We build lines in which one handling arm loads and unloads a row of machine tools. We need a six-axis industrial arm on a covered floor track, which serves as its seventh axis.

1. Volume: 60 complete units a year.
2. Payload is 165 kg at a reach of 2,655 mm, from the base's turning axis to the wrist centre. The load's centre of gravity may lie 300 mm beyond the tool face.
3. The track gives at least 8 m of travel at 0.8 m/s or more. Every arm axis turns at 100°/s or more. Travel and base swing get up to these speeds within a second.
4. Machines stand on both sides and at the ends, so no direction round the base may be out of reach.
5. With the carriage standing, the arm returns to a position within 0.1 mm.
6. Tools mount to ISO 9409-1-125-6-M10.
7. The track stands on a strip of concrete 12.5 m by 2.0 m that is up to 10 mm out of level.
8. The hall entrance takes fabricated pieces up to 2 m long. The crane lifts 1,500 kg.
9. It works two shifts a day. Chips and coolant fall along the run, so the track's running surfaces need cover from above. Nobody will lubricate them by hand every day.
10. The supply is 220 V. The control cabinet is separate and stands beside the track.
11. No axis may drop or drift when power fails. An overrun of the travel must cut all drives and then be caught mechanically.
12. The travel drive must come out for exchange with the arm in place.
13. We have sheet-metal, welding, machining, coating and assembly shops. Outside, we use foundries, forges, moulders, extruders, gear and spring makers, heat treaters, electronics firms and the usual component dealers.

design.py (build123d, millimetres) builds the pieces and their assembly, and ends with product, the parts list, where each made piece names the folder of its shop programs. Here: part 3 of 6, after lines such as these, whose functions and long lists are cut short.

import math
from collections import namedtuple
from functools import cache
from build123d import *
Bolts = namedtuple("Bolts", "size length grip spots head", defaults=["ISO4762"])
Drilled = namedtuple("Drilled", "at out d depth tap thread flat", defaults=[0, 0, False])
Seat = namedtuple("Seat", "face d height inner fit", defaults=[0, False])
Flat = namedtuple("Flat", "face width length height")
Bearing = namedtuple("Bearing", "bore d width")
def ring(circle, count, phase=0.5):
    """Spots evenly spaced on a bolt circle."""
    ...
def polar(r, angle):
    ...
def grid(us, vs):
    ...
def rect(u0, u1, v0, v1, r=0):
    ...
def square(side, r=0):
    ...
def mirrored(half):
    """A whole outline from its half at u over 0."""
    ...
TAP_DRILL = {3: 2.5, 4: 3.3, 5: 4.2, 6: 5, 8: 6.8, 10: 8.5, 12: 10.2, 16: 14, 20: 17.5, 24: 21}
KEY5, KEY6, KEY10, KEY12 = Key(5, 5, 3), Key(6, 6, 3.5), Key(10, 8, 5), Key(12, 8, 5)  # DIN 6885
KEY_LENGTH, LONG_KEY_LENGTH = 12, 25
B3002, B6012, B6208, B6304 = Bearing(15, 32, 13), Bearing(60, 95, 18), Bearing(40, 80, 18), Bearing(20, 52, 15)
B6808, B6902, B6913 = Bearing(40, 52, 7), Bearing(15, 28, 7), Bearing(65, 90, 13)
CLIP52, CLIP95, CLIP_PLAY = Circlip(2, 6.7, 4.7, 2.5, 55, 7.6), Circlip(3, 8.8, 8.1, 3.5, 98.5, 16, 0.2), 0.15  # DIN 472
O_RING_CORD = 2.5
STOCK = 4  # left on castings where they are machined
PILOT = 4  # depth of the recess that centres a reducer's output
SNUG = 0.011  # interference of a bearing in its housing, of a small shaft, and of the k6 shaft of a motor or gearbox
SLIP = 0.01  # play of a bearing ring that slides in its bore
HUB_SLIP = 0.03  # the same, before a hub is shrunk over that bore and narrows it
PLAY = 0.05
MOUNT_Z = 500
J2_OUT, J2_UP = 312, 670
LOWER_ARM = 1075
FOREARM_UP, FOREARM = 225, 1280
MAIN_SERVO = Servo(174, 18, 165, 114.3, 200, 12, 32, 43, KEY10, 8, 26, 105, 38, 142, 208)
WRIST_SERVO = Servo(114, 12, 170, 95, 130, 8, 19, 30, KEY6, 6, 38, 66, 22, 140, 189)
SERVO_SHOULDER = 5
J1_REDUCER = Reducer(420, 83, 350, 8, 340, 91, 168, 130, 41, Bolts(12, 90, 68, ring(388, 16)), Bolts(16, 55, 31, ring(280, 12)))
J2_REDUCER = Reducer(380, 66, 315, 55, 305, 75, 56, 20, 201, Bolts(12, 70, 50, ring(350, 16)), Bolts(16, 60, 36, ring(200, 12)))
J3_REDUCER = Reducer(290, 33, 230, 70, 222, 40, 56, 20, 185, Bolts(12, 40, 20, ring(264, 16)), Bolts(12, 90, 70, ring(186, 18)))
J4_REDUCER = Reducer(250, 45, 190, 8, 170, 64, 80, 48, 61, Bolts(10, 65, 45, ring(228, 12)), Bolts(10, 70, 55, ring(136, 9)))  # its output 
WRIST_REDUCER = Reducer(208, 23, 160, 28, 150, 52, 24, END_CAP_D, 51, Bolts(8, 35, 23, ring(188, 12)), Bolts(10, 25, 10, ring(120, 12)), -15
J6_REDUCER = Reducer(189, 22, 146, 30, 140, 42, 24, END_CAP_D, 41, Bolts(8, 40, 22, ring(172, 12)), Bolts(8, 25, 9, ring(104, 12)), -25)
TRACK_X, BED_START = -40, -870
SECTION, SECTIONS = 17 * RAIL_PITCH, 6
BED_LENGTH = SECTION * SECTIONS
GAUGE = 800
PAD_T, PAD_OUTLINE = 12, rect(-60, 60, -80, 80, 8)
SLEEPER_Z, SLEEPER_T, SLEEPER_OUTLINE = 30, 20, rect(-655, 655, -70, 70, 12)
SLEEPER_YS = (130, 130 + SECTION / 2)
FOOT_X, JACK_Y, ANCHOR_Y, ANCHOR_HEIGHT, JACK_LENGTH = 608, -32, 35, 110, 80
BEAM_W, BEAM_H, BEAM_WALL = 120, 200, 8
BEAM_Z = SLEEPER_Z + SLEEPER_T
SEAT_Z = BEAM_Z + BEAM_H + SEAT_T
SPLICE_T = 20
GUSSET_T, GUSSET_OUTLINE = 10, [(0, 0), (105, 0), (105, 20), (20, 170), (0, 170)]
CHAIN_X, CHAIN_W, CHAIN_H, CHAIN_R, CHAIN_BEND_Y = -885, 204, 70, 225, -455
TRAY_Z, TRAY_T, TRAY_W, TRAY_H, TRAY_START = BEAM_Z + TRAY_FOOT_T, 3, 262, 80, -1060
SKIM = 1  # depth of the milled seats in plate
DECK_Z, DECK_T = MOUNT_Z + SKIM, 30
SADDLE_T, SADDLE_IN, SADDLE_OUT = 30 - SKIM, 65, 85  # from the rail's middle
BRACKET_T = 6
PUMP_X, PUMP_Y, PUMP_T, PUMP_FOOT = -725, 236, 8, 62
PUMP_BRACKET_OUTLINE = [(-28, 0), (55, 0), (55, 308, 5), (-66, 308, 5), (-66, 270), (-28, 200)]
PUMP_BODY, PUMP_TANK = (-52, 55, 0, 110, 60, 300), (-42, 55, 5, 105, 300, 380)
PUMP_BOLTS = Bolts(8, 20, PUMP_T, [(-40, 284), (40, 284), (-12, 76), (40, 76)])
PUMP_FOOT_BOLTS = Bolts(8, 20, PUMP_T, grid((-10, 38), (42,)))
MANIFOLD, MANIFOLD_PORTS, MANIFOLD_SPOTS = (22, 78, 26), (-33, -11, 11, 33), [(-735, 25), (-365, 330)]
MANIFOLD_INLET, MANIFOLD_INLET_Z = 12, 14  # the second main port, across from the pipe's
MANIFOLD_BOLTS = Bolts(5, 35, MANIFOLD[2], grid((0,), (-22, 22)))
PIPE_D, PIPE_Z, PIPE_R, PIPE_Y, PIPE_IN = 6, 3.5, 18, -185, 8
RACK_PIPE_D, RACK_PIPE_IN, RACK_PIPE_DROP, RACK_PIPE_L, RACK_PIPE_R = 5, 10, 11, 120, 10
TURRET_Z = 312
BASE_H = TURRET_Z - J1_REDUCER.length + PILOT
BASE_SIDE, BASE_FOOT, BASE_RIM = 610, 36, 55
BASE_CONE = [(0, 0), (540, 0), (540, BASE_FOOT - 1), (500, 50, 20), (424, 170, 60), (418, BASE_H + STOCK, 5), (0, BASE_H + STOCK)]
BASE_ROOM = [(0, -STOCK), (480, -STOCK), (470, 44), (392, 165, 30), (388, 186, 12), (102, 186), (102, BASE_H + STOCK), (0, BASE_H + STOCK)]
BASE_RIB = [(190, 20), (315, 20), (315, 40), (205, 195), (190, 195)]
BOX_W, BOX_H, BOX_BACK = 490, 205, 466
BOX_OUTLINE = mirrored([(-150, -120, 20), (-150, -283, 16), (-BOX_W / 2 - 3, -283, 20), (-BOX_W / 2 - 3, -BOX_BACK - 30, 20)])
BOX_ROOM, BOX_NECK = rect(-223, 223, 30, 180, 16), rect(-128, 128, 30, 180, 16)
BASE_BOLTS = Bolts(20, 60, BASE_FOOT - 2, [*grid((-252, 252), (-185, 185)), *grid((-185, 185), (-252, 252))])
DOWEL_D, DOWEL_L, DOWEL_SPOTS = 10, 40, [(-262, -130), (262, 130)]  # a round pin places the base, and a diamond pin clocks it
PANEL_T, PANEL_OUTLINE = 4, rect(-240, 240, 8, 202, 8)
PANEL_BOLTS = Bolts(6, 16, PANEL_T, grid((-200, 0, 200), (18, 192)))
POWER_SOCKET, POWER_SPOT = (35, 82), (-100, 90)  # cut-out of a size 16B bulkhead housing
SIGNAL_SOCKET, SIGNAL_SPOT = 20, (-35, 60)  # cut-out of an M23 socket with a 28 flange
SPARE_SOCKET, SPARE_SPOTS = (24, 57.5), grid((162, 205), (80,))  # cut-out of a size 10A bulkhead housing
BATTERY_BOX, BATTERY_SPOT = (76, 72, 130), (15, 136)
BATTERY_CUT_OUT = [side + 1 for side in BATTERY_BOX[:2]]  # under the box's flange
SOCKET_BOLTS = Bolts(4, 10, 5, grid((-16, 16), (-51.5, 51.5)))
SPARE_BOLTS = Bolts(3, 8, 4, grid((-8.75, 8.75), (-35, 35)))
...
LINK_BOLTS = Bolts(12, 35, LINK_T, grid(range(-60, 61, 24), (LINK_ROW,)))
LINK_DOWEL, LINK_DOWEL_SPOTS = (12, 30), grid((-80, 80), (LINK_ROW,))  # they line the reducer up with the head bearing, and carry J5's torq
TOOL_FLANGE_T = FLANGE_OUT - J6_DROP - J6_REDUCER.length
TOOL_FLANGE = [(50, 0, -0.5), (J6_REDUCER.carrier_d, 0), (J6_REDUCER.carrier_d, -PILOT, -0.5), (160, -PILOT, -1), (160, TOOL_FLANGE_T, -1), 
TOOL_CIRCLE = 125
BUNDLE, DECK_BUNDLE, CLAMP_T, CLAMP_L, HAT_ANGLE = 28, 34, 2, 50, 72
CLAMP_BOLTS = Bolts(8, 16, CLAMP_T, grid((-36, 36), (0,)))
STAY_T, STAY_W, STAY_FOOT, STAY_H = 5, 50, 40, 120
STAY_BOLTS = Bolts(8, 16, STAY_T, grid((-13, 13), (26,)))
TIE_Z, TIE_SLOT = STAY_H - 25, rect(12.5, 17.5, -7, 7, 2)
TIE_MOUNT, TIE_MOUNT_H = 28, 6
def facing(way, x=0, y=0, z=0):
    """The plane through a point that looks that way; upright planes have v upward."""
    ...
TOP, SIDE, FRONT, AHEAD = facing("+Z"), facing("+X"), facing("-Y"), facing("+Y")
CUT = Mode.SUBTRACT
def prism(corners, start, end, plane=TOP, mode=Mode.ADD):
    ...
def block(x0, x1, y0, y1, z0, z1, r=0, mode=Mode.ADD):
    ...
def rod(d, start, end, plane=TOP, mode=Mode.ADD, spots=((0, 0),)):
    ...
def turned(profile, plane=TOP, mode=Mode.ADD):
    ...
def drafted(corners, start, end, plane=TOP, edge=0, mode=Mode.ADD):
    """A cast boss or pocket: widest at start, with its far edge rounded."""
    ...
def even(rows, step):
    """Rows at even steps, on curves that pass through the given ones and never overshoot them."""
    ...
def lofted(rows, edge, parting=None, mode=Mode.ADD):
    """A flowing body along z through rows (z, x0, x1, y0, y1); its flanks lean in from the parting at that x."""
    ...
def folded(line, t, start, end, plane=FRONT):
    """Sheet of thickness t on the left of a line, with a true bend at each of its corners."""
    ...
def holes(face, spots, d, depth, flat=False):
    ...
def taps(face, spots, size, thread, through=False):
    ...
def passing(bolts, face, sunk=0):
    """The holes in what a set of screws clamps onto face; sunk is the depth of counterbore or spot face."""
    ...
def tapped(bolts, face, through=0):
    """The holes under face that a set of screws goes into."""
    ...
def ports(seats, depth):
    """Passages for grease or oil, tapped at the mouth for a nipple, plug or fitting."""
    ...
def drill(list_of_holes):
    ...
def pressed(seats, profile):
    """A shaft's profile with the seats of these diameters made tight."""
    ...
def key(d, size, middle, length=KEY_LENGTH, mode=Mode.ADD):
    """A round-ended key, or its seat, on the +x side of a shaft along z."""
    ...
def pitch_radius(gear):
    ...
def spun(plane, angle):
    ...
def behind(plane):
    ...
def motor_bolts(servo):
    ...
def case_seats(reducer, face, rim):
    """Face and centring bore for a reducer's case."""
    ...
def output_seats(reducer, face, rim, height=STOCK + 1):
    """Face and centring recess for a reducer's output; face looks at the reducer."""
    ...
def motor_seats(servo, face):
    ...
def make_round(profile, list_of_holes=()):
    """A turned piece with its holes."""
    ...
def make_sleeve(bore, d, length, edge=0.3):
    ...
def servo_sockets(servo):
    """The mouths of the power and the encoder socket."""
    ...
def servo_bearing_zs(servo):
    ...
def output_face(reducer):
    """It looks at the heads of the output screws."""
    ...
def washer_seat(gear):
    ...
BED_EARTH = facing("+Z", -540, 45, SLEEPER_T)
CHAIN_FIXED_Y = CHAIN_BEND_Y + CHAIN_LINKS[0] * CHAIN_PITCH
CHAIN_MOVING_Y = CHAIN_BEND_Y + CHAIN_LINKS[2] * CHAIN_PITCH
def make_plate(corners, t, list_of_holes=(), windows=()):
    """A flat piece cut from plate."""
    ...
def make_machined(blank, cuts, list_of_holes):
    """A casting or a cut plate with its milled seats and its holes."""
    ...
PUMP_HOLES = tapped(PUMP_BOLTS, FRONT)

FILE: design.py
def make_pump_bracket():
    with BuildPart() as bracket:
        folded([(-PUMP_T, 320), (-PUMP_T, 0), (PUMP_FOOT, 0)], PUMP_T, -100, 100, SIDE)
        prism(PUMP_BRACKET_OUTLINE, -PUMP_FOOT, PUMP_FOOT, FRONT, Mode.INTERSECT)
        drill(passing(PUMP_BOLTS, FRONT) + passing(PUMP_FOOT_BOLTS, TOP))
    return bracket.part


def make_oil_pump():
    with BuildPart() as pump:
        block(*PUMP_BODY, 4)
        drill(PUMP_HOLES)
    return pump.part


def make_oil_tank():
    with BuildPart() as tank:
        block(*PUMP_TANK, 12)
        fillet(tank.faces().sort_by(Axis.Z)[-1].edges(), 5)
        offset(amount=-3, openings=tank.faces().sort_by(Axis.Z)[0])
    return tank.part


def make_oil_manifold():
    width, length, height = MANIFOLD
    with BuildPart() as manifold:
        block(-width / 2, width / 2, -length / 2, length / 2, 0, height)
        rod(10, height, height + 14, spots=grid((0,), MANIFOLD_PORTS))
        rod(12, 0, MANIFOLD_INLET, facing("+Y", 0, length / 2, MANIFOLD_INLET_Z))
        rod(PIPE_D, -PIPE_IN, 0, facing("-Y", 0, -length / 2, PIPE_Z), CUT)
        drill(passing(MANIFOLD_BOLTS, TOP))
    return manifold.part


PIPE_SPAN = MANIFOLD_SPOTS[1][0] - MANIFOLD_SPOTS[0][0]
PIPE_LEGS = [y - MANIFOLD[1] / 2 + PIPE_IN - PIPE_Y for _, y in MANIFOLD_SPOTS]


def make_oil_pipe():
    with BuildPart() as pipe:
        with BuildLine():
            FilletPolyline((0, PIPE_LEGS[0]), (0, 0), (PIPE_SPAN, 0), (PIPE_SPAN, PIPE_LEGS[1]), radius=PIPE_R)
        with BuildSketch(facing("-Y", y=PIPE_LEGS[0])):
            Circle(PIPE_D / 2)
            Circle(PIPE_D / 2 - 1, mode=CUT)
        sweep()
    return pipe.part


def make_rack_oil_pipe():
    """Drawn flat: y = 0 is the saddle's top, and the open end lies over the pinion."""
    top, low = RACK_PIPE_IN - SADDLE_T, -SADDLE_T - RACK_PIPE_DROP
    with BuildPart() as pipe:
        with BuildLine():
            FilletPolyline((0, top), (0, low), (RACK_PIPE_L, low), radius=RACK_PIPE_R)
        with BuildSketch(facing("-Y", y=top)):
            Circle(RACK_PIPE_D / 2)
            Circle(RACK_PIPE_D / 2 - 1, mode=CUT)
        sweep()
    return pipe.part


# ================================================================ harness fittings
def make_hat(inside, t, length, bolts):
    """A hat section along y that is screwed down over the cables; its three sides touch a circle."""
    lean = math.tan(math.radians(HAT_ANGLE / 2))
    with BuildPart() as hat:
        folded(mirrored([(bolts.spots[0][0] - 12, 0), (-inside / 2 / lean, 0), (-inside / 2 * lean, inside)]), t, -length / 2, length / 2)
        drill(passing(bolts, TOP))
    return hat.part


def make_cable_clamp():
    return make_hat(BUNDLE, CLAMP_T, CLAMP_L, CLAMP_BOLTS)


def make_deck_clamp():
    return make_hat(DECK_BUNDLE, CLAMP_T, CLAMP_L, CLAMP_BOLTS)


def make_cable_cover():
    return make_hat(DUCT_INSIDE, DUCT_T, DUCT_L, DUCT_BOLTS)


def make_cable_stay():
    """An angle with slots for a tie either way."""
    with BuildPart() as stay:
        folded([(0, STAY_H), (0, 0), (STAY_FOOT, 0)], STAY_T, -STAY_W / 2, STAY_W / 2, SIDE)
        for angle in range(0, 360, 90):
            prism(TIE_SLOT, -STAY_T, 0, spun(facing("-Y", z=TIE_Z), angle), CUT)
        drill(passing(STAY_BOLTS, TOP))
    return stay.part


def make_table_guard():
    return make_plate(TABLE_GUARD_OUTLINE, CABLE_GUARD_T, passing(TABLE_GUARD_BOLTS, TOP))


def make_shoulder_guard():
    """Two leaves round the harness where it rises to the arm."""
    (back, outer, low, high), (foot, stem) = SHOULDER_GUARD, SHOULDER_GUARD_FOOT
    with BuildPart() as guard:
        folded([(0, high), (0, 0), (foot, 0)], CABLE_GUARD_T, -stem, 0)
        folded([(back, outer), (0, outer), (0, 0)], CABLE_GUARD_T, low, high, TOP)
        drill(passing(SHOULDER_GUARD_BOLTS, TOP))
    return guard.part


def make_arm_guard():
    with BuildPart() as guard:
        folded(ARM_GUARD[::-1], CABLE_GUARD_T, *ARM_GUARD_ZS, AHEAD)
        drill(passing(ARM_GUARD_BOLTS, TOP))
    return guard.part


def make_tie_mount():
    """The cable lies along y, and the tie passes under the bridge."""
    with BuildPart() as mount:
        prism(square(TIE_MOUNT, 2), 0, 2)
        block(-3, 3, -6, 6, 2, TIE_MOUNT_H)
        block(-3, 3, -3.5, 3.5, 2, TIE_MOUNT_H - 1.5, mode=CUT)
    return mount.part


# ================================================================ base: mounting face on z = 0
J1_OUTPUT = facing("-Z", z=BASE_H - PILOT)
PANEL_SEAT = facing("-Y", y=-BOX_BACK)
DOG_SEAT = facing("+Z", 0, -J1_STOP_R, DOG_Z)
BASE_STAY = spun(facing("-Z", 0, 58, TUBE_Z), 180)
BASE_CUTS = [Flat(facing("-Z", y=(BASE_SIDE / 2 - BOX_BACK) / 2), BASE_SIDE + 20, BASE_SIDE / 2 + BOX_BACK + 24, STOCK + 1),
             Seat(facing("-Z", z=TUBE_Z), 312, STOCK + 1),
             *output_seats(J1_REDUCER, behind(J1_OUTPUT), 430), Seat(facing("+Z", z=TUBE_Z - 1), TUBE_D, BASE_H - PILOT - TUBE_Z + 1, fit=True),
             Flat(facing("-Y", 0, -BOX_BACK, BOX_H / 2), BOX_W + 20, BOX_H + 24, STOCK + 1), Flat(DOG_SEAT, DOG_GUIDE[0] + 20, DOG_GUIDE[1] + 12, STOCK + 1)]
BASE_DOWEL_HOLES = holes(TOP.offset(BASE_FOOT), DOWEL_SPOTS, DOWEL_D, BASE_FOOT + STOCK + 2)
BASE_HOLES = passing(BASE_BOLTS, TOP, 3) + passing(J1_REDUCER.output, J1_OUTPUT) + tapped(PANEL_BOLTS, PANEL_SEAT) + tapped(STAY_BOLTS, BASE_STAY) + tapped(DOG_GUIDE_BOLTS, DOG_SEAT, DOG_Z - BOX_NECK[2][1])
DOG_GUIDE_CUTS = [Flat(facing("-Z", z=DOG_COLLAR_T + 0.3), 2 * DOG_TRAVEL + DOG_COLLAR + 2, DOG_COLLAR + 2, DOG_COLLAR_T + 0.3),
                  Flat(TOP.offset(DOG_COLLAR_T), 2 * DOG_TRAVEL + DOG_D, DOG_D + 0.4, DOG_GUIDE[2] - DOG_COLLAR_T)]
DOG_GUIDE_HOLES = passing(DOG_GUIDE_BOLTS, TOP, DOG_GUIDE[2] - DOG_GUIDE_BOLTS.grip)
J1_STOP_PIN_HOLES = passing(J1_STOP_BOLTS, TOP)


def base_body():
    with BuildPart() as base:
        drafted(square(BASE_SIDE, 55), -STOCK, BASE_RIM, edge=6)
        drafted(square(BASE_SIDE - 44, 36), BASE_RIM, BASE_FOOT, edge=6, mode=CUT)
        turned(BASE_CONE)
        for angle in range(45, 360, 90):
            with BuildPart():
                prism(BASE_RIB, -20, 20, FRONT.rotated((0, 0, angle)))
                prism(mirrored([(18, 0), (10, BASE_H)]), 0, BASE_SIDE, SIDE.rotated((0, 0, angle)), Mode.INTERSECT)
        drafted(BOX_OUTLINE, -STOCK, BOX_H, edge=10)
        drafted(centred(DOG_GUIDE, 3, 8), -8, STOCK, DOG_SEAT)
        split(bisect_by=facing("+Y", y=-BOX_BACK - STOCK))
    return base.part


def base_rooms():
    with BuildPart() as rooms:
        turned(BASE_ROOM)
        prism(BOX_NECK, 120, 310, FRONT)
        prism(BOX_ROOM, 305, BOX_BACK + STOCK, FRONT)
    return rooms.part


def make_base():
    return make_machined(base_body() - base_rooms(), BASE_CUTS, BASE_HOLES + BASE_DOWEL_HOLES)


def dog_guide_blank():
    return make_plate(centred(DOG_GUIDE, r=6), DOG_GUIDE[2])


def make_dog_guide():
    return make_machined(dog_guide_blank(), DOG_GUIDE_CUTS, DOG_GUIDE_HOLES)


def make_stop_dog():
    return make_round(DOG)


def make_stop_pin():
    return make_round(J1_STOP_PIN, J1_STOP_PIN_HOLES)


def make_cable_tube():
    return make_round(TUBE_PROFILE)


def on_panel(spot):
    return facing("+Z", *spot, PANEL_T)


PANEL_HOLES = [*tapped(EARTH_BOLT, on_panel(EARTH_SPOT), PANEL_T), *tapped(SOCKET_BOLTS, on_panel(POWER_SPOT), PANEL_T), *tapped(SIGNAL_BOLTS, on_panel(SIGNAL_SPOT), PANEL_T), *tapped(BATTERY_BOLTS, on_panel(BATTERY_SPOT), PANEL_T),
               *(hole for spot in SPARE_SPOTS for hole in tapped(SPARE_BOLTS, on_panel(spot), PANEL_T)), *holes(on_panel(BOARD_SPOT), BOARD_BOLTS.spots, 4.2, PANEL_T + 1),
               *tapped(PANEL_PLUGS, TOP.offset(PANEL_T), PANEL_T)]


def centred(size, margin=0, r=3):
    return rect(-size[0] / 2 - margin, size[0] / 2 + margin, -size[1] / 2 - margin, size[1] / 2 + margin, r)


def make_connector_panel():
    with BuildPart() as panel:
        prism(PANEL_OUTLINE, 0, PANEL_T)
        for size, spot in [(POWER_SOCKET, POWER_SPOT), (BATTERY_CUT_OUT, BATTERY_SPOT), *((SPARE_SOCKET, spot) for spot in SPARE_SPOTS)]:
            prism(centred(size), -PANEL_T, 0, on_panel(spot), CUT)
        rod(SIGNAL_SOCKET, -PANEL_T, 0, on_panel(SIGNAL_SPOT), CUT)
        drill(PANEL_HOLES + passing(PANEL_BOLTS, TOP))
    return panel.part


def make_bulkhead_socket(size, bolts):
    with BuildPart() as socket:
        prism(centred([2 * side + 11 for side in bolts.spots[-1]]), 0, bolts.grip)
        prism(centred(size, -0.5), -20, 0)
        prism(centred(size, 2, 5), 0, 26)
        prism(centred(size, -0.5), 22, 26, mode=CUT)
        drill(passing(bolts, TOP))
    return socket.part


def make_signal_socket():
    with BuildPart() as socket:
        prism(square(28, 2), 0, SIGNAL_BOLTS.grip)
        rod(SIGNAL_SOCKET - 0.5, -20, 0)
        rod(23, 0, 22)
        drill(passing(SIGNAL_BOLTS, TOP))
    return socket.part


def make_battery_box():
    with BuildPart() as box:
        prism(centred((110, BATTERY_BOX[1] + 8)), 0, BATTERY_BOLTS.grip)
        prism(centred(BATTERY_BOX), -BATTERY_BOX[2], 10)
        drill(passing(BATTERY_BOLTS, TOP))
    return box.part


def make_encoder_board():
    return make_plate(centred(BOARD, r=0), BOARD_T, holes(TOP.offset(BOARD_T), BOARD_BOLTS.spots, 3.2, BOARD_T))


# ================================================================ turret: on the J1 axis, underside on z = 0
J1_CASE = facing("-Z")
J1_MOTOR = facing("+Z", pitch_radius(CENTRE_GEAR) + pitch_radius(J1_PINION), 0, J1_PAD_Z)
J2_CASE = facing("-X", CHEEK_X, J2_OUT, SHOULDER_Z)
J2_MOTOR = facing("+X", J2_MOTOR_X, J2_OUT, SHOULDER_Z)
TRUNNION_SEATS = [facing(way, CAN_X + side * (EAR_GAP / 2 + EAR_T), TRUNNION_Y, TRUNNION_Z) for way, side in (("-X", -1), ("+X", 1))]
TURRET_CLAMP = spun(facing("+Z", -50, -208, TABLE_T), 90)
TURRET_STAYS = [spun(facing("+X", 120, -128, 135), 90), spun(facing("+Z", -335, 215, TABLE_T), -90), spun(facing("-Y", 9, 106, 325), -90)]
J1_STOP_SEAT = facing("-Z", y=J1_STOP_R)
TABLE_GUARD_SEAT, SHOULDER_GUARD_SEAT = facing("-Y", -190, -216), facing("+Z", -348, 154, TABLE_T)
TURRET_NIPPLES = [facing("+Z", -45, 100, TABLE_T), facing("+Z", CHEEK_X + J2_REDUCER.spigot + 3, J2_OUT, SHOULDER_Z + 208)]
TURRET_PLUG = facing("+Z", -20, -108, TABLE_T)

TURRET_CUTS = [*case_seats(J1_REDUCER, J1_CASE, J1_REDUCER.d + 8),
               *motor_seats(MAIN_SERVO, J1_MOTOR), Seat(facing("+Z", z=J1_PAD_Z - TUBE_SEAL.width), TUBE_SEAL.d, TUBE_SEAL.width, fit=True),
               Seat(J1_STOP_SEAT, 96, STOCK + 1), Seat(J1_STOP_SEAT.offset(-J1_STOP_IN - 1), J1_STOP_D, J1_STOP_IN + 1, fit=True),
               *case_seats(J2_REDUCER, J2_CASE, J2_REDUCER.d + 4), *motor_seats(MAIN_SERVO, J2_MOTOR),
               *(cut for seat in TRUNNION_SEATS for cut in (Seat(seat, 96, 58), Seat(seat.offset(-EAR_T - 1), TRUNNION_D, EAR_T + 1, fit=True)))]
TURRET_HOLES = [*tapped(J1_REDUCER.case, J1_CASE), *tapped(J2_REDUCER.case, J2_CASE), *tapped(CLAMP_BOLTS, TURRET_CLAMP),
                *(hole for seat in (J1_MOTOR, J2_MOTOR) for hole in tapped(motor_bolts(MAIN_SERVO), seat)),
                *(hole for seat in TRUNNION_SEATS for hole in tapped(TRUNNION_BOLTS, seat)),
                *(hole for seat in TURRET_STAYS for hole in tapped(STAY_BOLTS, seat)),
                *ports([TURRET_NIPPLES[0], TURRET_PLUG], 16), *ports(TURRET_NIPPLES[1:], 60),
                *taps(facing("-X", TABLE_OUTLINE[0][0]), [(-y, z) for y, z in LIFT_HOLES], 20, 30),
                *tapped(J1_STOP_BOLTS, J1_STOP_SEAT), *tapped(TABLE_GUARD_BOLTS, TABLE_GUARD_SEAT), *tapped(SHOULDER_GUARD_BOLTS, SHOULDER_GUARD_SEAT)]


def turret_body():
    shoulder, trunnions = facing("+X", 0, J2_OUT, SHOULDER_Z), facing("+X", CAN_X, TRUNNION_Y, TRUNNION_Z)
    with BuildPart() as turret:
        turned([(0, -STOCK), (TABLE_D, -STOCK), (TABLE_D - 4, TABLE_T, 7), (0, TABLE_T)])
        drafted(TABLE_OUTLINE, -STOCK, TABLE_T, edge=6)
        drafted(TABLE_LUG, 16, TABLE_T, edge=5)
        turned([(0, 0), (168, 0), (160, J1_PAD_Z), (0, J1_PAD_Z)])
        drafted(square(MAIN_SERVO.square + 6, 14), -20, STOCK, J1_MOTOR)
        lofted(even(LEFT_EAR, 35), 10)
        lofted(even(RIGHT_EAR, 45), 10)
        turned([(0, -EAR_GAP / 2), (EAR_D, -EAR_GAP / 2, 5), (EAR_D, -EAR_GAP / 2 - EAR_T - 11, 5), (0, -EAR_GAP / 2 - EAR_T - 11)], trunnions)
        turned([(0, EAR_GAP / 2), (EAR_D, EAR_GAP / 2, 5), (EAR_D, EAR_GAP / 2 + 90, 5), (0, EAR_GAP / 2 + 90)], trunnions)
        turned(CHEEK_PROFILE, shoulder)
        drafted(CHEEK_FOOT, CHEEK_X + 4, 76, SIDE, edge=8)
        with BuildPart():
            prism(CHEEK_BOX, *(-y for y in CHEEK_BOX_YS), FRONT)
            fillet(faces().sort_by(Axis.X)[-1].edges().sort_by(SortBy.LENGTH)[:2], 12)
        for seat in TURRET_STAYS[::2]:
            prism(rect(-STAY_W / 2 - 1, STAY_W / 2 + 1, 1, STAY_FOOT + 4, 6), -30, 0, seat)
        prism(rect(-16, 18, 20, 92, 6), -62, 0, TABLE_GUARD_SEAT)
        drafted(square(MAIN_SERVO.square + 8, 14), -40, STOCK, J2_MOTOR)
        turned([(0, 170), (84, 170), (80, 208, 6), (0, 208)], facing("+Z", 48, J2_OUT, SHOULDER_Z))
        for side, limit in zip((-1, 1), J2_STOPS):
            lug = spun(shoulder, -J2_LUG - limit)
            prism([(side * u, *rest) for u, *rest in J2_FINGER], J2_STOP_X - J2_PAD[0] / 2, CHEEK_X + 2, lug)
            prism([(side * u, *rest) for u, *rest in J2_FINGER_ROOT], CHEEK_X + 2, 45, lug)
    return turret.part


def turret_rooms():
    with BuildPart() as rooms:
        turned(TABLE_POCKET)
        prism(TABLE_SOLID, -STOCK, TABLE_T, mode=CUT)
        rod(36, -STOCK, TABLE_POCKET[2][1], spots=[POCKET_MOUTH])
        turned(J1_GEAR_ROOM)
        prism(CHEEK_ROOM, -CHEEK_BOX_YS[0] - CHEEK_WALL, CHEEK_WALL - CHEEK_BOX_YS[1], FRONT)
        rod(374, -90, 0, J2_CASE, CUT)
        prism(CHEEK_CORE_HOLE, -STOCK, TABLE_T + 10)
        turned([(0, STOCK), (J2_REDUCER.spigot_d - 2 * STOCK, STOCK), (J2_REDUCER.spigot_d - 2 * STOCK, -59, 3), (104, -62, 6), (104, -120), (0, -120)], J2_CASE)
        lofted(even(LEFT_EAR_ROOM, 25), 12)
        turned([(0, STOCK), (106, STOCK), (106, -26, 4), (78, -28), (78, -62), (0, -62)], J1_MOTOR)
        rod(88, STOCK, 60, TRUNNION_SEATS[1])
    return rooms.part


def make_turret():
    return make_machined(turret_body() - turret_rooms(), TURRET_CUTS, TURRET_HOLES)


# ================================================================ balancer: along z from the trunnions, which lie along x
TRUNNION_SPAN = math.hypot(J2_OUT - TRUNNION_Y, SHOULDER_Z - TRUNNION_Z)
CAN_TILT = math.degrees(math.atan2(SHOULDER_Z - TRUNNION_Z, J2_OUT - TRUNNION_Y))
EYE_AT = TRUNNION_SPAN - CRANK
CAN_BOSS = EAR_GAP / 2 - 0.5
CAN_BOSSES = [facing("-X", -CAN_BOSS), facing("+X", CAN_BOSS)]
LID_SEAT, CAN_COVER_SEAT = facing("+Z", z=CAN_FRONT), facing("-Z", z=CAN_REAR)
CAN_CUTS = [Seat(CAN_COVER_SEAT, 186, STOCK + 1), Seat(LID_SEAT, 296, STOCK + 1), Seat(LID_SEAT.offset(-6), LID_SPIGOT, 6, fit=True),
            *(cut for boss in CAN_BOSSES for cut in (Seat(boss, 104, STOCK + 1), Seat(boss.offset(-TRUNNION_BUSH.width - 1), TRUNNION_BUSH.d, TRUNNION_BUSH.width + 1, fit=True)))]
CAN_HOLES = tapped(LID_BOLTS, LID_SEAT) + tapped(CAN_COVER_BOLTS, CAN_COVER_SEAT)
LID_HOLES = passing(LID_BOLTS, TOP)
CAN_COVER_HOLES = passing(CAN_COVER_BOLTS, TOP, CAN_COVER[-1][1] - CAN_COVER_BOLTS.grip)
TRUNNION_PIN_HOLES, ROD_PIN_HOLES = passing(TRUNNION_BOLTS, TOP), passing(ROD_PIN_BOLTS, TOP)
ROD_AT = PISTON_AT + PISTON_PROFILE[-1][1]
ROD_L = EYE_AT - EYE_NECK - ROD_AT
ROD_THREADS = [(-56, -24), (ROD_L + 31, ROD_L + 6)]
ROD_PROFILE = [(0, -56), (24, -56, -2), (24, 0), (ROD_D - PLAY, 0, -1), (ROD_D - PLAY, ROD_L, -1), (24, ROD_L), (24, ROD_L + 31, -2), (0, ROD_L + 31)]
EYE_OUTLINE = [(-EYE_SHANK / 2, -EYE_NECK), (EYE_SHANK / 2, -EYE_NECK), (EYE_D / 2, -20, 30), (EYE_D / 2, EYE_D / 2, EYE_D / 2), (-EYE_D / 2, EYE_D / 2, EYE_D / 2), (-EYE_D / 2, -20, 30)]
EYE_CUTS = [Seat(TOP.offset(-EYE_W / 2 - 0.5), EYE_BUSH.d, EYE_W + 0.5, fit=True)]
EYE_HOLES = holes(facing("-Y", y=-EYE_NECK), [(0, 0)], 24.5, 7, flat=True) + [Drilled(Vector(0, -EYE_NECK), Vector(0, -1), TAP_DRILL[24], 42, 24, 36)]


def can_body():
    with BuildPart() as can:
        turned(CAN_PROFILE)
        for boss in CAN_BOSSES:
            turned([(0, -46), (128, -46), (92, STOCK), (0, STOCK)], boss)
    return can.part


def can_rooms():
    with BuildPart() as rooms:
        turned(CAN_ROOM)
    return rooms.part


def make_balancer_can():
    return make_machined(can_body() - can_rooms(), CAN_CUTS, CAN_HOLES)


def make_balancer_lid():
    return make_round(LID_PROFILE, LID_HOLES)


def make_rod_guide():
    return make_round(GUIDE_PROFILE)


def make_balancer_cover():
    return make_round(CAN_COVER, CAN_COVER_HOLES)


def make_balancer_piston():
    return make_round(PISTON_PROFILE)


def make_balancer_rod():
    return make_round(ROD_PROFILE)


def make_spring(wire, outside, *_):
    return make_sleeve(outside - 2 * wire, outside, SPRING_L, 0)


def make_outer_spring():
    return make_spring(*SPRINGS["outer"])


def make_middle_spring():
    return make_spring(*SPRINGS["middle"])


def make_inner_spring():
    return make_spring(*SPRINGS["inner"])


def make_core_spring():
    return make_spring(*SPRINGS["core"])


def eye_blank():
    with BuildPart() as eye:
        prism(EYE_OUTLINE, -EYE_W / 2, EYE_W / 2)
    return eye.part


def make_rod_eye():
    return make_machined(eye_blank(), EYE_CUTS, EYE_HOLES)


def make_trunnion_pin():
    return make_round(TRUNNION_PIN, TRUNNION_PIN_HOLES)


def make_rod_pin():
    return make_round(ROD_PIN, ROD_PIN_HOLES)


# ================================================================ lower arm: on the J2 axis, upright
ARM_SECTIONS = even(ARM_ROWS, 36)
J2_OUTPUT, J3_OUTPUT = facing("-X", HUB_X), facing("-X", HEAD_X, 0, LOWER_ARM)
ROD_PIN_SEAT = facing("-X", ROD_PIN_X, *polar(-CRANK, CAN_TILT))
ARM_CLAMP_SEATS = [facing("-X", x, 0, z) for x, z in ARM_CLAMPS]
DUCT_SEAT, LIFT_SEAT = facing("-X", DUCT_X, 0, DUCT_Z), facing("-X", -282, -150, 111)
J3_PAD_SEATS = [Plane(Pos(0, 0, LOWER_ARM) * Rot(side * J3_PAD_ANGLE, 0, 0) * facing(way, J3_LUG_XS[1] - STOP_PAD[0] / 2 - 1, -side * (J3_FINGER_W / 2 + STOP_PAD[2]), -J3_STOP_R).location)
                for way, side in (("-Y", -1), ("+Y", 1))]
J3_LUG = mirrored([J3_LUG_FOOT, *((corner.Y, corner.Z, 3) for corner in (J3_PAD_SEATS[1].from_local_coords((0, side * J3_LUG_FLANK / 2)) for side in (-1, 1)))])
J2_PAD_SEATS = [Plane(Rot(-J2_LUG, 0, 0) * facing(way, J2_STOP_X, side * J2_LUG_W / 2, J2_STOP_R).location) for way, side in (("-Y", -1), ("+Y", 1))]
ARM_CUTS = [*output_seats(J2_REDUCER, behind(J2_OUTPUT), 345), *output_seats(J3_REDUCER, behind(J3_OUTPUT), J3_REDUCER.d + 16, 14),
            Seat(behind(ROD_PIN_SEAT).offset(CAN_X - ROD_PIN_X), ROD_PIN_D, ARM_ROWS[0][2] - CAN_X, fit=True),
            Seat(ROD_PIN_SEAT, 100, STOCK + 1), Seat(ROD_PIN_SEAT.offset(-85), ROD_PIN_D, 85, fit=True)]
DRAIN_SEATS = [seat.offset(22) for seat in (J2_OUTPUT, J3_OUTPUT)]
DRAIN_HOLES = [hole for seat in DRAIN_SEATS for hole in tapped(DRAIN, seat, 38)]
ARM_HOLES = [*passing(J2_REDUCER.output, J2_OUTPUT, 3), *passing(J3_REDUCER.output, J3_OUTPUT, 3), *tapped(ROD_PIN_BOLTS, ROD_PIN_SEAT), *tapped(DUCT_BOLTS, DUCT_SEAT),
             *(hole for seat in ARM_CLAMP_SEATS for hole in tapped(CLAMP_BOLTS, seat)), *(hole for seat in J3_PAD_SEATS + J2_PAD_SEATS for hole in tapped(STOP_BOLTS, seat)), *taps(LIFT_SEAT, [(0, 0)], 24, 30),
             *tapped(ARM_GUARD_BOLTS, ARM_CLAMP_SEATS[1]), *(hole for x, z in ARM_SPARE_HOLES for hole in taps(facing("-X", x, 0, z), [(40, 0)], 8, 10))]


def arm_body():
    left = facing("-X")
    with BuildPart() as arm:
        lofted(ARM_SECTIONS, ARM_EDGE, ARM_PARTING)
        turned([(0, 60), (324, 60), (320, -PILOT - STOCK), (0, -PILOT - STOCK)], J2_OUTPUT)
        turned([(0, -30), (92, -30), (88, STOCK), (0, STOCK)], ROD_PIN_SEAT)
        turned([(0, -40), (50, -40), (46, 0, 3), (0, 0)], LIFT_SEAT)
        for (x, z), front in zip(ARM_CLAMPS, (54, ARM_GUARD[0][0])):
            drafted(rect(-front, 54, z - 30, z + 30, 10), 270, -x, left, edge=3)
        drafted(rect(-56, 56, DUCT_Z - DUCT_L / 2 - 6, DUCT_Z + DUCT_L / 2 + 6, 10), 285, -DUCT_X, left, edge=3)
        prism(J3_LUG, *J3_LUG_XS, SIDE)
        prism(rect(-J2_LUG_W / 2, J2_LUG_W / 2, J2_STOP_R - 27, J2_STOP_R + 27, 3), -112, J2_STOP_X + J2_PAD[0] / 2, spun(SIDE, -J2_LUG))
    return arm.part


def arm_rooms():
    with BuildPart() as rooms:
        lofted([(z, x0 + ARM_WALL + 6, x1 - ARM_WALL, y0 + ARM_WALL + 6, y1 - ARM_WALL - 4) for z, x0, x1, y0, y1 in ARM_SECTIONS if ARM_HOLLOW[0] < z < ARM_HOLLOW[1]], ARM_EDGE)
        prism([(HEAD_WALL_X, HEAD_WALL_Z), (HEAD_WALL_X + 2 * ARM_WALL, HEAD_WALL_Z - HEAD_WALL_TAPER), (HEAD_WALL_X + 2 * ARM_WALL, LOWER_ARM), (HEAD_WALL_X, LOWER_ARM)], -HEAD_R, HEAD_R, FRONT, CUT)
        rod(46, -56, 0, LIFT_SEAT, CUT)
        prism(rect(-55, 80, J2_STOP_R - 45, J2_STOP_R + 45, 15), J2_LUG_ROOT, -90, spun(SIDE, -J2_LUG), CUT)
        for seat, reducer, d in ((J2_OUTPUT, J2_REDUCER, HUB_RECESS), (J3_OUTPUT, J3_REDUCER, HEAD_RECESS)):
            floor, well = reducer.output.grip + 3, d - 78
            rod(d + 40, -20, 240, seat, CUT)
            turned([(0, 22), (well - 8, 22, 8), (well, floor, 3), (d, floor, 4), (d + 10, 220), (0, 220)], seat)
        turned(HEAD_GROOVE, J3_OUTPUT)
        prism(ROD_SLOT_OUTLINE, CAN_X - ROD_SLOT, CAN_X + ROD_SLOT / 2, SIDE)
        rod(80, ROD_PIN_X - CAN_X + ROD_SLOT / 2, 0, ROD_PIN_SEAT, CUT)
        rod(ROD_PIN_D - 2 * STOCK, -180, STOCK + 1, ROD_PIN_SEAT)
        rod(50, -40, 1, DUCT_SEAT, spots=grid((0,), (-55, 55)))
    return rooms.part


def make_lower_arm():
    return make_machined(arm_body() - arm_rooms(), ARM_CUTS, ARM_HOLES + DRAIN_HOLES)


def make_stop_pad(size):
    return make_plate(centred(size, r=5), size[2], passing(STOP_BOLTS, TOP, size[2] - STOP_BOLTS.grip))


# ================================================================ elbow housing: on the J3 axis, forearm toward +y
def centres(pinion, gear):
    return pitch_radius(pinion) + pitch_radius(gear)


J3_CASE, J3_MOTOR = facing("-X", ELBOW_X), facing("+X")
RIGHT_MOTORS_X = math.sqrt(centres(J5_PINION, J5_GEAR) ** 2 - WRIST_MOTOR_UP ** 2)
WRIST_MOTOR_SPOTS = [(RIGHT_MOTORS_X, -math.sqrt(centres(J4_PINION, J4_GEAR) ** 2 - RIGHT_MOTORS_X ** 2)), (RIGHT_MOTORS_X, WRIST_MOTOR_UP),
                     (-math.sqrt(centres(J6_PINION, J6_GEAR) ** 2 - WRIST_MOTOR_UP ** 2), WRIST_MOTOR_UP)]
WRIST_MOTORS = [facing("-Y", x, WRIST_MOTOR_Y, FOREARM_UP + z) for x, z in WRIST_MOTOR_SPOTS]
FOREARM_SEAT = facing("+Y", 0, GEARCASE_Y, FOREARM_UP)
ELBOW_CLAMP = spun(facing("+Y", -62, 272, 53), 90)
ELBOW_STAYS = [facing("-Z", 110, 272, FOREARM_UP + GEARCASE_OUTLINE[2][1]), facing("+X", -30, 0, -158)]
ELBOW_NIPPLES = [facing("+Z", 0, 275, FOREARM_UP + GEARCASE_OUTLINE[-1][1]), facing("-Y", -28, -96, 0)]
ELBOW_PLUG = facing("-Z", 14, 268, FOREARM_UP + GEARCASE_OUTLINE[0][1])
ELBOW_CUTS = [*case_seats(J3_REDUCER, J3_CASE, 312), *motor_seats(MAIN_SERVO, J3_MOTOR),
              Seat(FOREARM_SEAT, 252, STOCK + 1), Seat(FOREARM_SEAT.offset(-36), GEAR_ROOM_D, 36, fit=True),
              *(cut for seat in WRIST_MOTORS for cut in (Flat(seat, WRIST_SERVO.square + 16, WRIST_SERVO.square + 16, STOCK + 1), Seat(seat.offset(-15), WRIST_SERVO.pilot, 15, fit=True)))]
ELBOW_TOOLING_HOLES = (holes(facing("-X", ELBOW_PARTING), [(-170, -10), (-170, 110)], 8, 26)
                       + holes(FOREARM_SEAT.offset(STOCK), [polar(109, angle) for angle in (0, 270)], 8, GEARCASE_Y - WRIST_MOTOR_Y + 2 * STOCK + 1))
ELBOW_HOLES = [*tapped(J3_REDUCER.case, J3_CASE), *tapped(motor_bolts(MAIN_SERVO), J3_MOTOR), *taps(FOREARM_SEAT, FOREARM_BOLTS.spots, FOREARM_BOLTS.size, 23), *tapped(CLAMP_BOLTS, ELBOW_CLAMP),
               *(hole for seat in WRIST_MOTORS for hole in taps(seat, motor_bolts(WRIST_SERVO).spots, WRIST_SERVO.screw, 18)), *(hole for seat in ELBOW_STAYS for hole in tapped(STAY_BOLTS, seat)),
               *ports([*ELBOW_NIPPLES, ELBOW_PLUG], 46)]


def elbow_body():
    axis = facing("-Y", z=FOREARM_UP)
    with BuildPart() as elbow:
        with BuildPart():
            prism(GEARCASE_OUTLINE, STOCK - WRIST_MOTOR_Y, 2 - GEARCASE_Y, axis)
            fillet(faces().sort_by(Axis.Y)[-1].edges(), 6)
        rod(240, -10, STOCK, FOREARM_SEAT)
        turned(ELBOW_DRUM, SIDE)
        drafted(square(MAIN_SERVO.square + 8, 14), -80, STOCK, J3_MOTOR)
        for spot in ring(264, 8):
            turned([(0, ELBOW_PARTING), (38, ELBOW_PARTING), (34, -66, 10), (0, -66)], facing("+X", 0, *spot))
        for angle in ELBOW_RIB_ANGLES:
            prism(ELBOW_RIB, -7, 7, TOP.rotated((angle, 0, 0)))
        drafted(ELBOW_NECK, ELBOW_PARTING, -5, SIDE, edge=6)
        prism(rect(130, 200, -J3_FINGER_W / 2, J3_FINGER_W / 2, 8), -141, ELBOW_PARTING, spun(SIDE, J3_FINGER_ANGLE))
        prism(rect(-52, 52, -30, 30, 6), -24, 0, ELBOW_CLAMP)
        prism(rect(-30, 30, -154, -80, 8), -100, -30, SIDE)
        rod(30, -20, 0, ELBOW_NIPPLES[1])
    return elbow.part


def elbow_rooms():
    with BuildPart() as rooms:
        drafted(ELBOW_POCKET, 0, -80, SIDE, edge=5)
        rod(256, -95, 0, J3_CASE, CUT)
        turned([(0, STOCK), (J3_REDUCER.spigot_d - 2 * STOCK, STOCK), (J3_REDUCER.spigot_d - 2 * STOCK, -74, 3), (130, -76, 6), (126, -128, 6), (104, -130), (104, -150), (0, -150)], J3_CASE)
        turned([(0, STOCK), (GEAR_ROOM_D - 6, STOCK), (GEAR_ROOM_D - 6, FIRST_GEAR_Y - 2 - GEARCASE_Y, 4), (0, FIRST_GEAR_Y - 2 - GEARCASE_Y)], FOREARM_SEAT)
        for seat, pinion in zip(WRIST_MOTORS, (J4_PINION, J5_PINION, J6_PINION)):
            floor = -SERVO_SHOULDER - pinion.length - 3
            turned([(0, STOCK), (88, STOCK), (88, -14), (97, -14), (97, floor, 2), (0, floor)], seat)
    return rooms.part


def make_elbow_housing():
    return make_machined(elbow_body() - elbow_rooms(), ELBOW_CUTS, ELBOW_HOLES + ELBOW_TOOLING_HOLES)


# ================================================================ forearm and its three shafts: along z
J4_CASE = facing("+Z", z=J4_Y - GEARCASE_Y)
INNER_Y, MIDDLE_Y, OUTER_Y = (FIRST_GEAR_Y + k * GEAR_STEP for k in range(3))
FOREARM_SHOULDER = OUTER_Y + J4_GEAR.length + B6012.width - GEARCASE_Y
FOREARM_CUTS = [*case_seats(J4_REDUCER, J4_CASE, J4_REDUCER.d + 12), Seat(facing("-Z", z=-FOREARM_SPIGOT), 210, STOCK + 1), Seat(facing("-Z"), 256, FOREARM_SPIGOT, GEAR_ROOM_D - PLAY, True),
                Seat(facing("-Z", z=FOREARM_SHOULDER), B6012.d - SNUG, FOREARM_SHOULDER + FOREARM_SPIGOT, fit=True)]
FOREARM_GROOVE = Seat(facing("-Z", z=FOREARM_SHOULDER - B6012.width), CLIP95.groove, CLIP95.t + CLIP_PLAY)  # DIN 472
FOREARM_COLLAR = Seat(TOP.offset(FOREARM_BOLTS.grip), 246, 6, 198)
FOREARM_HOLES = passing(FOREARM_BOLTS, TOP) + tapped(J4_REDUCER.case, J4_CASE, 23)
INNER_L, MIDDLE_L, OUTER_L = FOREARM - MITRE.front - INNER_Y, FOREARM - MITRE.back - MIDDLE_Y, J4_Y + 25 - OUTER_Y
NECK_SHOULDER = FOREARM + NECK_BEARING_Y - B6208.width - MIDDLE_Y
# The inner and the middle shaft are located at the wrist; their rear bearings float in pockets that are deeper than they are wide.
# The outer shaft is located by its rear bearing, behind a circlip; its nose slides on a long key in the J4 reducer's input.
FLOAT = 1
OUTER_NOSE_D, OUTER_SHOULDER = J4_GEAR.bore - 2 * SLIP, J4_Y - J4_REDUCER.spigot - 2 * FLOAT - OUTER_Y
GEAR_SHIM = Bearing(J6_GEAR.bore + PLAY, 21, GEAR_STEP - GEAR_FACE)
INNER_BODY = (GEAR_STEP + B6902.width, INNER_L - MITRE.back + MITRE.front - B3002.width)
INNER_SHAFT = pressed([15], [(0, 0), (15, 0, -0.5), (15, INNER_BODY[0]), (19.5, INNER_BODY[0]), (19.5, INNER_BODY[0] + 3), (22, INNER_BODY[0] + 3),
                             (22, INNER_BODY[1] - 3), (19.5, INNER_BODY[1] - 3), (19.5, INNER_BODY[1]), (15, INNER_BODY[1]), (15, INNER_L, -0.5), (0, INNER_L)])  # would whirl at 2,900 rpm, and runs at 2,300
MIDDLE_SHAFT = pressed([40], [(25, B6902.width + FLOAT), (B6902.d + HUB_SLIP, B6902.width + FLOAT), (B6902.d + HUB_SLIP, 0, -0.3), (40, 0, -0.5), (40, GEAR_STEP + B6808.width), (45, GEAR_STEP + B6808.width), (45, NECK_SHOULDER),
                              (40, NECK_SHOULDER), (40, MIDDLE_L, -0.5), (B3002.d + HUB_SLIP, MIDDLE_L, -0.3), (B3002.d + HUB_SLIP, MIDDLE_L - B3002.width), (25, MIDDLE_L - B3002.width)])
OUTER_SHAFT = pressed([60], [(49, B6808.width + FLOAT), (B6808.d + HUB_SLIP, B6808.width + FLOAT), (B6808.d + HUB_SLIP, 0, -0.3), (60, 0, -0.5), (60, J4_GEAR.length + B6012.width), (65, J4_GEAR.length + B6012.width),
                             (65, OUTER_SHOULDER), (OUTER_NOSE_D, OUTER_SHOULDER), (OUTER_NOSE_D, OUTER_L, -1), (49, OUTER_L)])
CROSS_L, CROSS_NOSE = CROSS_OUT - CLIP_DEPTH + CROSS_GEAR.length - MITRE.front, MITRE.back - MITRE.front
CROSS_COLLAR = (CROSS_IN + B6304.width - MITRE.front, CROSS_OUT - CLIP_DEPTH - B6304.width - MITRE.front)
CROSS_SHAFT = pressed([15, 20], [(0, 0), (15, 0, -0.5), (15, CROSS_NOSE), (20, CROSS_NOSE, -0.3), (20, CROSS_COLLAR[0]), (28, CROSS_COLLAR[0]), (28, CROSS_COLLAR[1]), (20, CROSS_COLLAR[1]), (20, CROSS_L, -0.5), (0, CROSS_L)])
INNER_KEYS = [(J6_GEAR.bore, KEY5, 7.5), (MITRE.bore, KEY5, INNER_L - 11)]
MIDDLE_KEYS = [(J5_GEAR.bore, KEY6, 8.5), (BEVEL_PINION.bore, KEY6, MIDDLE_L - 25)]
OUTER_KEYS = [(J4_GEAR.bore, KEY6, 16), (J4_GEAR.bore, KEY6, OUTER_L - 16, LONG_KEY_LENGTH)]
CROSS_KEYS = [(MITRE.bore, KEY5, 11), (CROSS_GEAR.bore, KEY6, CROSS_L - 10)]
SPACER = rect(B6208.bore + 0.1, 50, 0, -NECK_BEARING_Y - BEVEL_PINION.back, -0.3)
NECK_SLEEVE_L = NECK_BEARING_Y - B6208.width - WRIST_BACK - NECK_END_PLAY
NECK_SLEEVE = rect(72, B6208.d - 0.2, 0, NECK_SLEEVE_L, -0.5)  # leads the bevel gears' thrust from the neck bearing to the J4 reducer


def forearm_body():
    with BuildPart() as forearm:
        turned(FOREARM_PROFILE)
    return forearm.part


def forearm_rooms():
    with BuildPart() as rooms:
        turned(FOREARM_ROOM)
    return rooms.part


def make_forearm():
    return make_machined(forearm_body() - forearm_rooms(), [*FOREARM_CUTS, FOREARM_COLLAR, FOREARM_GROOVE], FOREARM_HOLES)


def make_shaft(profile, keys):
    """A shaft with a keyseat at each end."""
    with BuildPart() as shaft:
        turned(profile)
        for seat in keys:
            key(*seat, mode=CUT)
    return shaft.part


def make_inner_shaft():
    return make_shaft(INNER_SHAFT, INNER_KEYS)


def make_middle_shaft():
    return make_shaft(MIDDLE_SHAFT, MIDDLE_KEYS)


def make_outer_shaft():
    return make_shaft(OUTER_SHAFT, OUTER_KEYS)


def make_cross_shaft():
    return make_shaft(CROSS_SHAFT, CROSS_KEYS)


def make_neck_sleeve():
    return make_round(NECK_SLEEVE)


def make_pinion_spacer():
    return make_round(SPACER)


# ================================================================ wrist: about its centre, flange downward
J4_OUTPUT, J5_CASE, J6_CASE = facing("+Y", y=WRIST_BACK), facing("+X", J5_X), facing("-Z", z=-J6_DROP)
CROSS_SEATS = [facing("-X", -CROSS_OUT, 0, -drop) for drop in (0, CROSS_DROP)]
CROSS_AXIS = facing("-X", z=-CROSS_DROP)

GEAR_COVER_SEAT, LINK_SEAT = facing("-X", -HEAD_OUT), facing("+X", LINK_X)
CROSS_BORES = [Seat(seat.offset(CROSS_IN - CROSS_OUT), B6304.d + SLIP, CROSS_OUT - CROSS_IN, fit=True) for seat in CROSS_SEATS]
CLIP_GROOVES = [Seat(seat.offset(-CLIP_DEPTH), CLIP52.groove, CLIP52.t + CLIP_PLAY) for seat in CROSS_SEATS]  # DIN 472
WRIST_PORTS = [facing("-X", -WRIST_NECK[-2][0] / 2, -88), facing("+Y", -8, WRIST_DRUM[3][0] / 2)]
HEAD_PORTS = [Plane((*polar(HEAD_CONE[2][0] / 2, angle), -106.5), z_dir=(*polar(1, angle), 0)) for angle in (75, -75)]
WRIST_CUTS = [*case_seats(WRIST_REDUCER, J5_CASE, WRIST_REDUCER.d + 10), Seat(CROSS_SEATS[0], 88, STOCK + 1),
              Seat(CROSS_SEATS[0].offset(-B6913.width), 120, B6913.width, B6913.bore + SNUG, True), CROSS_BORES[0],
              *output_seats(J4_REDUCER, behind(J4_OUTPUT), 196), Seat(facing("-Y", y=NECK_BEARING_Y), B6208.d + SLIP, NECK_BEARING_Y - WRIST_BACK, fit=True)]
WRIST_HOLES = tapped(J4_REDUCER.output, spun(behind(J4_OUTPUT), 180), NECK_FLANGE) + tapped(WRIST_REDUCER.case, J5_CASE) + ports(WRIST_PORTS, 14)
HEAD_CUTS = [Flat(facing("+X", LINK_X, 0, LINK_ROW), LINK_W + 24, 64, STOCK + 1), Flat(facing("-X", -HEAD_OUT, 0, (HEAD_W / 2 - J6_DROP) / 2), HEAD_W + 20, HEAD_W / 2 + J6_DROP + 24, STOCK + 1),
             *(Seat(seat, 2 * pitch_radius(gear) + 10, HEAD_OUT - CROSS_OUT) for seat, gear in zip(CROSS_SEATS, (CROSS_GEAR, CROSS_PINION))),
             Seat(CROSS_SEATS[0].offset(HEAD_IN - CROSS_OUT - 1), B6913.d + SLIP, CROSS_OUT - HEAD_IN + 1, fit=True), CROSS_BORES[1],
             *case_seats(J6_REDUCER, J6_CASE, J6_REDUCER.d + 12)]
HEAD_HOLES = tapped(J6_REDUCER.case, J6_CASE) + tapped(GEAR_COVER_BOLTS, GEAR_COVER_SEAT) + tapped(LINK_BOLTS, LINK_SEAT) + ports(HEAD_PORTS, 14)
HEAD_DOWEL_HOLES = holes(LINK_SEAT, LINK_DOWEL_SPOTS, LINK_DOWEL[0], LINK_DOWEL[1] - LINK_T + 2)
LINK_CUTS = [Flat(facing("-Z", y=(LINK_PAD[0] + LINK_OUTLINE[1][1]) / 2), LINK_W + 24, LINK_OUTLINE[1][1] - LINK_PAD[0] + 24, SKIM), Seat(facing("-Z", z=PILOT), WRIST_REDUCER.carrier_d, PILOT, fit=True)]
LINK_HOLES = passing(WRIST_REDUCER.output, TOP.offset(PILOT)) + passing(LINK_BOLTS, TOP)
LINK_DOWEL_HOLES = holes(TOP.offset(LINK_T), LINK_DOWEL_SPOTS, LINK_DOWEL[0], LINK_T + 2)
TOOL_FLANGE_HOLES = passing(J6_REDUCER.output, TOP, TOOL_FLANGE_T - J6_REDUCER.output.grip) + taps(TOP.offset(TOOL_FLANGE_T), ring(TOOL_CIRCLE, 6, 0), 10, TOOL_FLANGE_T, True)
TOOL_DOWEL_HOLE = holes(TOP.offset(TOOL_FLANGE_T), [polar(TOOL_CIRCLE / 2, 90)], 10, 12)


def wrist_body():
    with BuildPart() as housing:
        turned(WRIST_DRUM, SIDE)
        turned(WRIST_NECK, AHEAD)
    return housing.part


def wrist_rooms():
    with BuildPart() as rooms:
        turned(WRIST_CHAMBER, SIDE)
        rod(NECK_BORE, WRIST_NECK[0][1], 0, AHEAD)
    return rooms.part


def make_wrist_housing():
    return make_machined(wrist_body() - wrist_rooms(), [*WRIST_CUTS, CLIP_GROOVES[0]], WRIST_HOLES)


def head_body():
    with BuildPart() as head:
        prism(HEAD_OUTLINE, HEAD_IN, HEAD_OUT + STOCK, facing("-X"))
        turned(HEAD_CONE, facing("-Z"))
        turned(HEAD_BOSS, CROSS_AXIS)
        prism(LINK_BRIDGE, *LINK_PAD)
    return head.part


def head_rooms():
    with BuildPart() as rooms:
        turned(HEAD_ROOM, facing("-Z"))
        turned(HEAD_BOSS_ROOM, CROSS_AXIS)
        rod(B6913.d - 2 * STOCK, HEAD_IN, HEAD_OUT + STOCK, facing("-X"))
    return rooms.part


def make_wrist_head():
    return make_machined(head_body() - head_rooms(), [*HEAD_CUTS, CLIP_GROOVES[1]], HEAD_HOLES + HEAD_DOWEL_HOLES)


def link_blank():
    with BuildPart() as plate:
        prism(LINK_OUTLINE, -SKIM, LINK_T)
        rod(LINK_WINDOW, -SKIM, LINK_T, mode=CUT)
    return plate.part


def make_wrist_link():
    return make_machined(link_blank(), LINK_CUTS, LINK_HOLES + LINK_DOWEL_HOLES)


GEAR_COVER_HOLES = passing(GEAR_COVER_BOLTS, TOP)


def make_gear_cover():
    return make_plate(HEAD_OUTLINE, GEAR_COVER_T, GEAR_COVER_HOLES)


def make_tool_flange():
    return make_round(TOOL_FLANGE, TOOL_FLANGE_HOLES + TOOL_DOWEL_HOLE)


# ================================================================ where each copy sits, and on which body
BED = Pos(TRACK_X, BED_START, 0)
DECK, BASE, TURRET = (Pos(0, 0, z) for z in (DECK_Z, MOUNT_Z, MOUNT_Z + TURRET_Z))
ARM = Pos(0, J2_OUT, MOUNT_Z + J2_UP)
ELBOW = ARM * Pos(0, 0, LOWER_ARM)
WRIST = ELBOW * Pos(0, FOREARM, FOREARM_UP)
CAN = TURRET * Pos(CAN_X, TRUNNION_Y, TRUNNION_Z) * Rot(CAN_TILT - 90, 0, 0)
PLACES, SCREWS = {}, {}


def on(frame, plane=TOP):
    return Plane(frame * plane.location)


def fit(name, body, *places):
    PLACES.setdefault(name, []).extend((body, place.location if isinstance(place, Plane) else place) for place in places)


def bolt(name, bolts, body, *faces):
    SCREWS[name] = bolts
    fit(name, body, *(face.location * Pos(*spot, bolts.grip) for face in faces for spot in bolts.spots))


def fit_nuts(name, bolts, body, t, *faces):
    """A nut for each screw, behind a plate of thickness t."""
    fit(name, body, *(face.location * Pos(*spot, -t) * Rot(180, 0, 0) for face in faces for spot in bolts.spots))


def clamp_pinion(name, washer, screw, gear, body, place):
    fit(washer, body, place.offset(washer_seat(gear)))
    bolt(f"{name} screw", screw, body, place.offset(washer_seat(gear)))


def fit_earth(body, seat):
    fit("Earth lock washer", body, seat)
    bolt("Earth screw", EARTH_BOLT, body, seat)


def fit_bearing(name, outer_body, inner_body, place, cage_body=None):
    fit(f"{name} outer ring", outer_body, place)
    fit(f"{name} cage", cage_body or inner_body, place)
    fit(f"{name} inner ring", inner_body, place)


def fit_keys(body, shaft, keys):
    for d, size, middle, *long in keys:
        fit("Long key" if long else "Small key" if size is KEY5 else "Large key", body, shaft.location * Pos(d / 2 - size.depth, 0, middle))


MOTORS = {}
# The wrist is a differential: to hold its own axis still, a motor turns with the axes before it. Each rotor and shaft turns in one pair of bearings; here each share of its turn is a hinge of its own
CARRIED = {"J5": ("J4",), "J6": ("J4", "J5")}


def fit_servo(axis, name, servo, body, seat, sockets, rotor):
    """seat looks at the motor; sockets is the way its sockets point; rotor is the plane of its shaft's key."""
    case = Plane(seat.origin, Vector(sockets).cross(seat.z_dir), -seat.z_dir)
    for part in ("case", "stator", "brake", "encoder", "cap"):
        fit(f"{name} {part}", body, case)
    for z, other in zip(servo_bearing_zs(servo), [*CARRIED.get(axis, ()), None, None]):
        fit(f"{name} bearing", f"{axis} rotor with {other}" if other else body, case.offset(z))
    fit(f"{name} rotor", f"{axis} rotor", Plane(seat.origin, rotor.x_dir, -seat.z_dir))
    bolt(f"{name} screw", motor_bolts(servo), body, seat)
    MOTORS[axis] = name, len(PLACES[f"{name} case"]), [on(case.location, socket) for socket in servo_sockets(servo)]


def fit_reducer(name, reducer, seat, case_body, carrier_body, input_body, shaft):
    fit(f"{name} case", case_body, seat)
    fit(f"{name} carrier", carrier_body, seat)
    fit(f"{name} input", input_body, Plane(seat.origin, shaft.x_dir, seat.z_dir))
    fit(f"{name} seal", case_body, seat.offset(0.4 * O_RING_CORD))
    bolt(f"{name} case screw", reducer.case, case_body, seat)
    bolt(f"{name} output screw", reducer.output, carrier_body, on(seat.location, output_face(reducer)))


# Bed
SECTION_AT = [BED * Pos(0, k * SECTION, 0) for k in range(SECTIONS)]
SLEEPER_AT = [*(at * Pos(0, y, 0) for at in SECTION_AT for y in SLEEPER_YS), BED * Pos(0, BED_LENGTH - SLEEPER_YS[0], 0)]
FOOT_AT = [at * Pos(x, 0, 0) for at in SLEEPER_AT for x in (-FOOT_X, FOOT_X)]
RAIL_XS = (-GAUGE / 2, GAUGE / 2)
BED_ENDS = [on(BED, FRONT), on(BED, AHEAD.offset(BED_LENGTH))]
TRAY_AT = [Pos(CHAIN_X, TRAY_START + k * SECTION, 0) for k in range(SECTIONS)]
TRAY_FOOT_AT = [at * Pos(CHAIN_X - TRACK_X, 0, 0) for at in SLEEPER_AT[:-1]]
CHAIN_Z = TRAY_Z + TRAY_T
BED_EARTH_AT = on(SLEEPER_AT[SECTIONS] * Pos(0, 0, SLEEPER_Z), BED_EARTH)
CHAIN_SEATS = [facing("+Z", CHAIN_X, CHAIN_FIXED_Y, CHAIN_Z), facing("+Z", CHAIN_X, CHAIN_MOVING_Y, DECK_Z + BRACKET_T)]
fit("Floor pad", "frame", *FOOT_AT)
fit("Anchor", "frame", *(at * Pos(0, ANCHOR_Y, 0) for at in FOOT_AT))
fit("Anchor nut", "frame", *(at * Pos(0, ANCHOR_Y, BEAM_Z) for at in FOOT_AT))
fit("Jack nut", "frame", *(at * Pos(0, JACK_Y, BEAM_Z) for at in FOOT_AT))
bolt("Jack screw", Bolts(20, JACK_LENGTH, JACK_LENGTH, [(0, JACK_Y)], "ISO4017"), "frame", *(on(at, TOP.offset(PAD_T)) for at in FOOT_AT))
fit("Sleeper", "frame", *(at * Pos(0, 0, SLEEPER_Z) for at in SLEEPER_AT))
fit("Cross rib", "frame", *(at * Pos(0, 0, BEAM_Z) for at in SLEEPER_AT[:-1]))
fit("Gusset", "frame", *(on(at * Rot(0, 0, turn), facing("-Y", (GAUGE + BEAM_W) / 2, GUSSET_T / 2, BEAM_Z)) for at in SLEEPER_AT for turn in (180, 0)))
fit("Bed beam", "frame", *(at * Pos(x, SPLICE_T, BEAM_Z + BEAM_H / 2) for at in SECTION_AT for x in RAIL_XS))
fit("Splice plate", "frame", *(on(at, facing(way, 0, y, BEAM_Z)) for at in SECTION_AT for way, y in (("-Y", SPLICE_T), ("+Y", SECTION - SPLICE_T))))
fit("Rack seat", "frame", *(at * Pos(RAIL_XS[0], 0, SEAT_Z) for at in SECTION_AT))
fit("Rail seat", "frame", *(at * Pos(RAIL_XS[1], 0, SEAT_Z) for at in SECTION_AT))
